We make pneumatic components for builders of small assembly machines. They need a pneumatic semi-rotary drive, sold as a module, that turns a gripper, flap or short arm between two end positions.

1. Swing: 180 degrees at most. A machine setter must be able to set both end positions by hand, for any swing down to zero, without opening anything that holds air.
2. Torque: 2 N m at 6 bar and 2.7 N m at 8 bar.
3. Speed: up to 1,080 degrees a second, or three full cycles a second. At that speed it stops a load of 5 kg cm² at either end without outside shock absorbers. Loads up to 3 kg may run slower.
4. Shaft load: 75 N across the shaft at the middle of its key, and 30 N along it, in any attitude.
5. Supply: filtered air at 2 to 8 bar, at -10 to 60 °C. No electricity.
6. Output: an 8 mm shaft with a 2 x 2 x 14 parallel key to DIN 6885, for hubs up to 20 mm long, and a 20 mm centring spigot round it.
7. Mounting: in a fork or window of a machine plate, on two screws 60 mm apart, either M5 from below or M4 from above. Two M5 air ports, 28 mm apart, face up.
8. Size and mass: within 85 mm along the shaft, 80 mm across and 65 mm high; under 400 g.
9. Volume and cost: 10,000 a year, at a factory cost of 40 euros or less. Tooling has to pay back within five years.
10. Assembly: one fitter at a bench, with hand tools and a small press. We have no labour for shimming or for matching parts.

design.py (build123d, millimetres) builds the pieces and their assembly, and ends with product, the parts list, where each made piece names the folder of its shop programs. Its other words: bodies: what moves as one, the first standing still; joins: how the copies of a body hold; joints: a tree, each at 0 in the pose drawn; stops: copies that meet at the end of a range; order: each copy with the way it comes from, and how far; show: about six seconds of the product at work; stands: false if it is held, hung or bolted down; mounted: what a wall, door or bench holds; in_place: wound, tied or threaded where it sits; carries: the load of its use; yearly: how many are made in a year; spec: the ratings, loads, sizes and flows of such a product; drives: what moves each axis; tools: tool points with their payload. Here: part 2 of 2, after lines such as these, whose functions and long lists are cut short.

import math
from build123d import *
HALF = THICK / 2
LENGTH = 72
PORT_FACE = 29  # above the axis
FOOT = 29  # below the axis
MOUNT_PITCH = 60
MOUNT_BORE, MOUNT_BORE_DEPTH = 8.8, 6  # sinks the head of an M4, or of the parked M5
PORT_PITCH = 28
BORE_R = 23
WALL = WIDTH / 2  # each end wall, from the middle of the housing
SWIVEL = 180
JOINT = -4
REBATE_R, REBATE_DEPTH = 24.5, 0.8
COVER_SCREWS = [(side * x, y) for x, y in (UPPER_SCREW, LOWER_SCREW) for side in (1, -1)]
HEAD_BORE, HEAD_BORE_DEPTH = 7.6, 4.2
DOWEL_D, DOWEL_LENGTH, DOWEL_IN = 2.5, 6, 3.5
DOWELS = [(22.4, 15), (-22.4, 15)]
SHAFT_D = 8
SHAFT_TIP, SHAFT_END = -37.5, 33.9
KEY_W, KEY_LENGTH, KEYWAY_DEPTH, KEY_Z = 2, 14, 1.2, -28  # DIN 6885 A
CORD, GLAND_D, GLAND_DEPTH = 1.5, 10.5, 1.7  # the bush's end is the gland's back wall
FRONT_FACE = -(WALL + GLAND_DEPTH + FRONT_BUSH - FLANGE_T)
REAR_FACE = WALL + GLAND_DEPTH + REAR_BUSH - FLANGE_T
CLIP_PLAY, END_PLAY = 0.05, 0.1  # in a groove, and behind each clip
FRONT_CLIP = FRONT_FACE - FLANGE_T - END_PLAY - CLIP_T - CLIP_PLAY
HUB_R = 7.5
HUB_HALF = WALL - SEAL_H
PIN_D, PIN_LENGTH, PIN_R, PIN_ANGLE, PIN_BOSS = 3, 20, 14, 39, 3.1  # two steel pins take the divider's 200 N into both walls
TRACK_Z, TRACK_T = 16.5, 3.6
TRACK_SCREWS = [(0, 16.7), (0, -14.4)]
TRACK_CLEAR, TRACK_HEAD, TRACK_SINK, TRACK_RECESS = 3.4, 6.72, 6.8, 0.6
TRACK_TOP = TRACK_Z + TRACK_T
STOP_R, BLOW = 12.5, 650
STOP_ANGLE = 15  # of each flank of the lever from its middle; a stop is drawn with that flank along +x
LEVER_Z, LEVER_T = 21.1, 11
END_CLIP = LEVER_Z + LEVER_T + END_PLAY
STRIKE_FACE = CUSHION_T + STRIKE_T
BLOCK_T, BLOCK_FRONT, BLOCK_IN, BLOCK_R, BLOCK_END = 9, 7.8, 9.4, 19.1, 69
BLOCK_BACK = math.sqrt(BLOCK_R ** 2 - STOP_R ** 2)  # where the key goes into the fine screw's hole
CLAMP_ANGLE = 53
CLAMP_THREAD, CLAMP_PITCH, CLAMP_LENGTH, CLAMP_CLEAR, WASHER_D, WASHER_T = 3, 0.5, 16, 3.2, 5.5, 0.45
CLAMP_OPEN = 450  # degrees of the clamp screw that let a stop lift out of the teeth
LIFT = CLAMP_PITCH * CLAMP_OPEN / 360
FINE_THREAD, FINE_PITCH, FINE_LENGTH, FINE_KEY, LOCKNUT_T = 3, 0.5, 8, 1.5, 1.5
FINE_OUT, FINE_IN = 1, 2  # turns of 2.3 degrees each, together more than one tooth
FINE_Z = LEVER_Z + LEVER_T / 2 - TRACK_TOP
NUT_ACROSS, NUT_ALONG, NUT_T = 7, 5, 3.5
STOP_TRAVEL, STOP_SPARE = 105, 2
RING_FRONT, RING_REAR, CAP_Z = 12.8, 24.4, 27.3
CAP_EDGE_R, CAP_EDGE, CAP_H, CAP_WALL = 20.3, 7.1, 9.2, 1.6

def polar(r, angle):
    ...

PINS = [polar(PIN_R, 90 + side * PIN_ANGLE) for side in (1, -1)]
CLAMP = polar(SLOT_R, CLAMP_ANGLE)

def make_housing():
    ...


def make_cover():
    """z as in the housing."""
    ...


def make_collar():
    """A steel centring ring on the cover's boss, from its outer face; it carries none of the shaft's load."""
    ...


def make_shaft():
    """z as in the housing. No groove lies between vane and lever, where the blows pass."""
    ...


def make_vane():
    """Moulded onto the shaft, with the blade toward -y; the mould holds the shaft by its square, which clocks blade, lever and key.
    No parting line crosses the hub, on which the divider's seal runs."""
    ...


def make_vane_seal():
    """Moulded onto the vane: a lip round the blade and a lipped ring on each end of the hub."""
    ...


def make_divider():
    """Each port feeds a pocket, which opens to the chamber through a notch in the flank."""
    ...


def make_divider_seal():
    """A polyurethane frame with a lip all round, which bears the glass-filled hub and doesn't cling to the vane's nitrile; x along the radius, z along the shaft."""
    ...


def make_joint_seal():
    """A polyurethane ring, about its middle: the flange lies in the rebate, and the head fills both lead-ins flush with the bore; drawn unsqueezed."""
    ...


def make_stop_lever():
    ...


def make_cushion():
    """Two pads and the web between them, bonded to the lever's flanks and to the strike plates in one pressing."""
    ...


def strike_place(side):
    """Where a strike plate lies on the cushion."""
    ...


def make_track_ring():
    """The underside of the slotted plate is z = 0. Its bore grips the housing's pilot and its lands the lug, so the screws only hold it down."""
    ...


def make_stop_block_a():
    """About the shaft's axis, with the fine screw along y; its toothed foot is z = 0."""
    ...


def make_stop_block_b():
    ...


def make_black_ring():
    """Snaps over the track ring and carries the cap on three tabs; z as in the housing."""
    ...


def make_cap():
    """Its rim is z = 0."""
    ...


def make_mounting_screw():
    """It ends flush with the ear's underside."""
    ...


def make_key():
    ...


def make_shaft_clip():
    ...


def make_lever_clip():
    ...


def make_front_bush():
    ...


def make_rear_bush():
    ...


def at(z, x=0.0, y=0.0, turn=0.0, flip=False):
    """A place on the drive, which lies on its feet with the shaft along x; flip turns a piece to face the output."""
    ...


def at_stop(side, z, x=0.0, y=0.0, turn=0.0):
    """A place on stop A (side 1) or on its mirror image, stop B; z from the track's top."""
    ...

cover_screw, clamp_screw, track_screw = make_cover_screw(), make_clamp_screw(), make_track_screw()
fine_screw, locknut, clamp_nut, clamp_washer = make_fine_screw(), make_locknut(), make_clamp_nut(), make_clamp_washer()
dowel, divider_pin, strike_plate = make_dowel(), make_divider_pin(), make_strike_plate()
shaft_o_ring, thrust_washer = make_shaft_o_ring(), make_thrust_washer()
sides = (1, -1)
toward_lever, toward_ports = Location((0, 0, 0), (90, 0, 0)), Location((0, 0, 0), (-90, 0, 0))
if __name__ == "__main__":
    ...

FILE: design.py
    assembly = Compound(children=[
        at(0) * make_housing(),  # Housing-1
        at(0) * make_cover(),  # Cover-1
        at(JOINT + REBATE_DEPTH / 2) * make_joint_seal(),  # Joint seal-1
        at(FRONT_FACE) * make_collar(),  # Collar-1
        *[at(HEAD_BORE_DEPTH - HALF, x, y, flip=True) * cover_screw for x, y in COVER_SCREWS],  # Cover screw
        *[at(JOINT + DOWEL_IN - DOWEL_LENGTH, x, y) * dowel for x, y in DOWELS],  # Dowel
        at(FRONT_FACE, flip=True) * make_front_bush(),  # Front bush-1
        at(REAR_FACE) * make_rear_bush(),  # Rear bush-1
        *[at(-side * (WALL + GLAND_DEPTH / 2)) * shaft_o_ring for side in sides],  # Shaft O-ring
        at(0) * make_divider(),  # Divider-1
        *[at(-PIN_LENGTH / 2, x, y) * divider_pin for x, y in PINS],  # Divider pin
        at(0, turn=90) * make_divider_seal(),  # Divider seal-1
        at(0) * make_shaft(),  # Shaft-1
        at(KEY_Z, y=KEYWAY_DEPTH - SHAFT_D / 2) * toward_lever * make_key(),  # Key-1
        at(0) * make_vane(),  # Vane-1
        at(0) * make_vane_seal(),  # Vane seal-1
        at(-HUB_HALF, flip=True) * thrust_washer,  # Thrust washer-1
        at(HUB_HALF) * thrust_washer,  # Thrust washer-2
        at(FRONT_CLIP + CLIP_PLAY / 2) * make_shaft_clip(),  # Shaft clip-1
        at(LEVER_Z) * make_stop_lever(),  # Stop lever-1
        at(LEVER_Z) * make_cushion(),  # Cushion-1
        *[at(LEVER_Z) * strike_place(side) * strike_plate for side in sides],  # Strike plate
        at(END_CLIP + CLIP_PLAY / 2) * make_lever_clip(),  # Lever clip-1
        at(TRACK_Z) * make_track_ring(),  # Track ring-1
        *[at(TRACK_TOP - TRACK_RECESS - (TRACK_SINK - TRACK_HEAD) / 2, x, y) * track_screw for x, y in TRACK_SCREWS],  # Track screw
        at_stop(1, 0) * make_stop_block_a(),  # Stop block A-1
        at_stop(-1, 0) * make_stop_block_b(),  # Stop block B-1
        *[at_stop(side, BLOCK_T, *CLAMP) * clamp_washer for side in sides],  # Clamp washer
        *[at_stop(side, BLOCK_T + WASHER_T, *CLAMP) * clamp_screw for side in sides],  # Clamp screw
        *[at_stop(side, -TRACK_T - NUT_T, *CLAMP, CLAMP_ANGLE) * clamp_nut for side in sides],  # Clamp nut
        *[at_stop(side, FINE_Z, STOP_R, STRIKE_FACE + FINE_LENGTH) * toward_ports * fine_screw for side in sides],  # Fine screw
        *[at_stop(side, FINE_Z, STOP_R, BLOCK_FRONT) * toward_lever * locknut for side in sides],  # Locknut
        at(0) * make_black_ring(),  # Black ring-1
        at(CAP_Z) * make_cap(),  # Cap-1
        at(0, -MOUNT_PITCH / 2, PORT_FACE - MOUNT_BORE_DEPTH) * toward_ports * make_mounting_screw(),  # Mounting screw-1
    ])

PAINT, BLACK, NITRILE = "#b9b49c paint", "#26262a plastic", "black rubber"
AXIS = {"at": [0, 0, FOOT], "axis": [1, 0, 0]}
FROM_OUTPUT, FROM_CAP = {"from": [-1, 0, 0], "travel": 60}, {"from": [1, 0, 0], "travel": 60}


STOPS = [("A", 1, 1), ("B", 2, -1)]  # letter, number of its copies, side


def on_stop(side, z, x, y):
    return [round(v, 3) for v in at_stop(side, z, x, y).position]


def along_fine(side, way):
    """Along a fine screw: toward its socket (way 1) or its tip."""
    return [0, *[round(way * v, 4) for v in polar(1, 90 + side * STOP_ANGLE)]]


def stop_bodies(letter, n, side):
    return {f"nut {letter}": [f"Clamp nut-{n}"], f"clamp screw {letter}": [f"Clamp screw-{n}"],
            f"stop {letter}": [f"Stop block {letter}-1", f"Clamp washer-{n}"], f"fine screw {letter}": [f"Fine screw-{n}"], f"locknut {letter}": [f"Locknut-{n}"]}


def stop_joints(letter, n, side):
    """Coarse setting: open the clamp, lift the stop out of the teeth and move it round.
    Fine setting: with the lever on the stop a 1.5 key turns the screw from behind; with the lever swung away it holds the screw while a spanner locks the nut."""
    block, nut, opened = f"Stop block {letter}-1", f"nut {letter}", {f"clamp {letter}": CLAMP_OPEN}
    clamp = {"at": on_stop(side, 0, *CLAMP), "axis": AXIS["axis"]}
    fine = {"type": "screw", "at": on_stop(side, FINE_Z, STOP_R, BLOCK_FRONT), "pitch": FINE_PITCH, "holds_by": [f"Locknut-{n}", block]}
    return [
        {"name": f"set {letter}", "type": "hinge", "on": "housing", "moves": nut, **AXIS, "range": sorted((-side * STOP_TRAVEL, side * STOP_SPARE)),
         "after": {"swivel": -side * SWIVEL / 2, **opened, f"lift {letter}": LIFT}, "holds_by": [block, "Track ring-1"]},
        {"name": f"clamp {letter}", "type": "screw", "on": nut, "moves": f"clamp screw {letter}", **clamp, "pitch": CLAMP_PITCH, "range": [0, CLAMP_OPEN],
         "holds_by": [f"Clamp screw-{n}", f"Clamp washer-{n}"]},
        {"name": f"lift {letter}", "type": "slide", "on": nut, "moves": f"stop {letter}", **clamp, "range": [0, LIFT], "after": opened, "holds_by": [block, "Track ring-1"]},
        {"name": f"trim {letter}", "on": f"stop {letter}", "moves": f"fine screw {letter}", **fine, "axis": along_fine(side, 1),
         "range": [-360 * FINE_IN, 360 * FINE_OUT], "after": {f"lock {letter}": 360 * FINE_OUT}},
        {"name": f"lock {letter}", "on": f"fine screw {letter}", "moves": f"locknut {letter}", **fine, "axis": along_fine(side, -1), "range": [0, 360 * FINE_OUT]},
    ]


def fine_thread(side):
    return {"male": False, "d": FINE_THREAD, "pitch": FINE_PITCH, "from": [side * STOP_R, BLOCK_FRONT, FINE_Z], "to": [side * STOP_R, BLOCK_BACK, FINE_Z]}


def air_way(side):
    """From the mouth of a port to its side of the vane."""
    return {"of": "air", "bar": 8, "in": [0, side * PORT_PITCH / 2, FOOT + PORT_FACE - 1], "out": [0, side * (BORE_R + HUB_R) / 2, FOOT], "open": {"swivel": 0}, "bore": 2}


# Supply: filtered air, 2 to 8 bar, through a lockable venting valve, a slow-start valve and a 5/2 valve, all outside, to the two M5 ports. There are no electrics.
product = {
    "name": "Pneumatic semi-rotary vane drive, size 16, 180 degrees",
    "yearly": 10000,
    "pieces": {
        "Housing": {"folder": "housing", "material": "zinc", "finish": PAINT},
        "Cover": {"folder": "cover", "material": "zinc", "finish": PAINT},
        "Collar": {"folder": "collar", "material": "free-cutting steel 11SMnPb30", "finish": "nickel"},
        "Shaft": {"folder": "shaft", "material": "alloy steel 42CrMo4", "finish": "nickel"},  # as sold, 30 HRC
        "Vane": {"folder": "vane", "material": "PA6-GF30", "finish": "#d8d4c4 plastic"},
        "Vane seal": {"folder": "vane_seal", "material": "rubber NBR", "finish": NITRILE},
        "Divider": {"folder": "divider", "material": "PA6-GF30", "finish": "#d8d4c4 plastic"},
        "Divider seal": {"folder": "divider_seal", "material": "TPU", "finish": "#c98a2b rubber"},
        "Joint seal": {"folder": "joint_seal", "material": "TPU", "finish": "#c98a2b rubber"},
        "Thrust washer": {"folder": "thrust_washer", "material": "acetal (POM)", "finish": "white plastic"},
        "Stop lever": {"folder": "stop_lever", "material": "sintered steel", "finish": "blackened steel"},
        "Cushion": {"folder": "cushion", "material": "rubber NBR", "finish": NITRILE},
        "Strike plate": {"folder": "strike_plate", "material": "spring steel", "finish": "blackened steel"},
        "Track ring": {"folder": "track_ring", "material": "sintered steel", "finish": "blackened steel"},
        "Stop block A": {"folder": "stop_block_a", "material": "sintered stainless steel", "finish": "stainless steel", "threads": [fine_thread(1)]},
        "Stop block B": {"folder": "stop_block_b", "material": "sintered stainless steel", "finish": "stainless steel", "threads": [fine_thread(-1)]},
        "Clamp nut": {"folder": "clamp_nut", "material": "alloy steel 42CrMo4", "finish": "blackened steel",
                      "threads": [{"male": False, "d": CLAMP_THREAD, "pitch": CLAMP_PITCH, "from": [0, 0, 0], "to": [0, 0, NUT_T]}]},
        "Black ring": {"folder": "black_ring", "material": "PA6", "finish": BLACK},
        "Cap": {"folder": "cap", "material": "PA6", "finish": BLACK},
        "Front bush": {"bought": "flanged plain bush ISO 3547, PTFE-lined, 8x10x5.5", "material": "steel", "finish": "blackened steel", "grams": 1.8},
        "Rear bush": {"bought": "flanged plain bush ISO 3547, PTFE-lined, 8x10x9.5", "material": "steel", "finish": "blackened steel", "grams": 2.6},
        "Shaft O-ring": {"bought": "ORING 8x1.5", "material": "rubber NBR"},
        "Cover screw": {"bought": "ISO4762 M4x12", "finish": "zinc steel"},
        "Clamp screw": {"bought": "ISO4762 M3x16"},  # class 12.9, 2.5 kN
        "Fine screw": {"bought": "ISO4026 M3x8"},
        "Mounting screw": {"bought": "ISO4762 M5x6", "finish": "zinc steel"},  # parked in one ear, where it holds nothing
        "Track screw": {"bought": "ISO10642 M3x8"},
        "Locknut": {"bought": "ISO4035 M3", "finish": "stainless steel"},
        "Clamp washer": {"bought": "serrated safety washer S3, 3.2x5.5x0.45", "material": "spring steel", "finish": "blackened steel", "grams": 0.05},
        "Dowel": {"bought": "ISO2338 2.5x6"},
        "Divider pin": {"bought": "ISO2338 3x20"},
        "Key": {"bought": "parallel key DIN 6885 A 2x2x14", "material": "steel", "finish": "steel", "grams": 0.4},
        "Shaft clip": {"bought": "DIN6799 7", "finish": "nickel"},
        "Lever clip": {"bought": "DIN6799 4"},
    },
    "bodies": {
        "housing": ["Housing-1"],
        "rotor": ["Shaft-1", "Key-1", "Vane-1", "Vane seal-1", "Thrust washer-1", "Thrust washer-2", "Shaft clip-1",
                  "Stop lever-1", "Cushion-1", "Strike plate-1", "Strike plate-2", "Lever clip-1"],
        **stop_bodies(*STOPS[0]),
        **stop_bodies(*STOPS[1]),
    },
    "joins": [
        ["Collar-1", "Cover-1", "glue"],  # retaining compound; the bush's flange shuts it in
        ["Front bush-1", "Cover-1", "press"],
        ["Rear bush-1", "Housing-1", "press"],
        ["Dowel-1", "Housing-1", "press"],
        ["Dowel-2", "Housing-1", "press"],
        ["Track ring-1", "Housing-1", "press"],
        ["Divider-1", "Divider pin-1", "overmould"],
        ["Divider-1", "Divider pin-2", "overmould"],
        ["Key-1", "Shaft-1", "press"],
        ["Vane-1", "Shaft-1", "overmould"],
        ["Vane seal-1", "Vane-1", "overmould"],
        ["Cushion-1", "Stop lever-1", "overmould"],
        ["Cushion-1", "Strike plate-1", "overmould"],
        ["Cushion-1", "Strike plate-2", "overmould"],
        ["Black ring-1", "Track ring-1", "snap"],  # pulls off by hand, for setting the stops
        ["Cap-1", "Black ring-1", "snap"],
    ],
    "joints": [
        {"name": "swivel", "type": "hinge", "on": "housing", "moves": "rotor", **AXIS, "range": [-SWIVEL / 2, SWIVEL / 2]},
        *stop_joints(*STOPS[0]),
        *stop_joints(*STOPS[1]),
    ],
    "stops": [{"joint": "swivel", "at": side * SWIVEL / 2, "between": [f"Strike plate-{n}", f"Fine screw-{n}"]} for _, n, side in STOPS],
    # 2 N m at 6 bar, 2.7 N m at 8 bar, three cycles a second; it has no brake, and holds nothing without air
    "drives": [{"joint": "swivel", "by": ["Housing-1", "Vane-1"], "rated": 2, "peak": 2.7, "speed": 1080}],
    # in any attitude: the shaft bears 30 N along it and 75 N across; above 5 kg cm2 the exhausts are throttled, so that a stop takes 0.09 J at most
    "tools": [{"on": "Shaft-1", "at": [KEY_Z, 0, FOOT], "payload_kg": 3}],
    "order": [
        {"put": ["Housing-1"]},
        {"put": ["Dowel-1", "Dowel-2"], **FROM_OUTPUT},
        {"put": ["Rear bush-1"], **FROM_CAP},
        {"group": "divider", "steps": [
            {"put": ["Divider-1"]},
            {"put": ["Divider pin-1", "Divider pin-2"], **FROM_CAP},  # moulded in
            {"put": ["Divider seal-1"], "in_place": "opened"}]},  # a closed frame, stretched over
        {"put": ["@divider"], **FROM_OUTPUT},
        {"group": "rotor", "steps": [
            {"put": ["Shaft-1"]},
            {"put": ["Vane-1"], **FROM_CAP},  # moulded on the shaft
            {"put": ["Vane seal-1"], "in_place": "poured"},  # pressed and cured on the vane
            {"put": ["Thrust washer-1"], **FROM_OUTPUT},
            {"put": ["Thrust washer-2"], **FROM_CAP},
            {"put": ["Shaft O-ring-1"], **FROM_OUTPUT},  # both go on at the bench, over a fitting cone that covers keyway, grooves and square
            {"put": ["Shaft O-ring-2"], **FROM_CAP}]},
        {"put": ["@rotor"], **FROM_OUTPUT},  # greased; the shaft slides through the rear bush, and the rear O-ring meets only its gland's lead-in
        {"put": ["Joint seal-1"], **FROM_OUTPUT},  # over the lips, once these have passed the housing's lead-in
        {"group": "cover", "steps": [
            {"put": ["Cover-1"]},
            {"put": ["Collar-1"], **FROM_OUTPUT},
            {"put": ["Front bush-1"], **FROM_OUTPUT}]},
        {"put": ["@cover"], **FROM_OUTPUT},
        {"put": [f"Cover screw-{n}" for n in (1, 2, 3, 4)], **FROM_OUTPUT},  # with threadlocker; each chamber is then leak-tested at 8 bar
        {"put": ["Shaft clip-1"], "from": [0, 1, 0], "travel": 40},
        {"group": "track", "steps": [
            {"put": ["Track ring-1"]},
            {"put": ["Stop block A-1", "Stop block B-1"], **FROM_CAP},
            {"put": ["Clamp nut-1", "Clamp nut-2"], **FROM_OUTPUT},
            {"put": ["Clamp washer-1", "Clamp washer-2"], **FROM_CAP},
            {"put": ["Clamp screw-1", "Clamp screw-2"], **FROM_CAP}]},
        {"put": ["@track"], **FROM_CAP},  # pressed onto pilot and lug, down to the seat
        {"put": ["Track screw-1", "Track screw-2"], **FROM_CAP},  # with threadlocker
        {"group": "lever", "steps": [
            {"put": ["Stop lever-1"]},
            {"put": ["Cushion-1"], **FROM_CAP},  # pressed and cured between lever and plates
            {"put": ["Strike plate-1", "Strike plate-2"], **FROM_CAP}]},
        {"put": ["@lever"], **FROM_CAP},  # its wedge on the key's side
        {"put": ["Lever clip-1"], "from": [0, 1, 0], "travel": 30},
        *[{"put": [f"Fine screw-{n}"], "from": along_fine(side, 1), "travel": 15} for _, n, side in STOPS],
        *[{"put": [f"Locknut-{n}"], "from": along_fine(side, -1), "travel": 6} for _, n, side in STOPS],
        {"group": "hood", "steps": [{"put": ["Black ring-1"]}, {"put": ["Cap-1"], **FROM_CAP}]},
        {"put": ["@hood"], **FROM_CAP},
        {"put": ["Key-1"], "from": [0, 0, -1], "travel": 10},
        {"put": ["Mounting screw-1"], "from": [0, 0, 1], "travel": 20},
    ],
    "show": [
        {"move": {"swivel": SWIVEL / 2}, "seconds": 0.8},
        {"move": {"swivel": -SWIVEL / 2}, "seconds": 1.3},
        {"move": {"swivel": SWIVEL / 2}, "seconds": 1.3},
        {"move": {"swivel": -SWIVEL / 2}, "seconds": 1.3},
        {"move": {"swivel": 0}, "seconds": 0.8},
    ],
    "stands": False,
    "mounted": ["Housing-1"],
    "carries": [{"on": ["Shaft-1"], "newtons": 75}],
    "spec": {
        "size": [CAP_Z + CAP_H - SHAFT_TIP, LENGTH, FOOT + PORT_FACE],
        "grams": 350,
        "mates": [["Housing-1", "M5"]],
        "loads": [
            {"on": "Shaft-1", "newtons": 30, "way": [1, 0, 0], "at": [SHAFT_TIP, 0, FOOT]},
            {"joint": "swivel", "newton_metres": 2.7},
            {"on": "Stop block A-1", "newtons": BLOW, "way": along_fine(1, 1), "at": on_stop(1, FINE_Z, STOP_R, BLOCK_FRONT)},
            {"in": "Housing-1", "bar": 8},
        ],
        "flows": [air_way(1), air_way(-1)],
    },
}
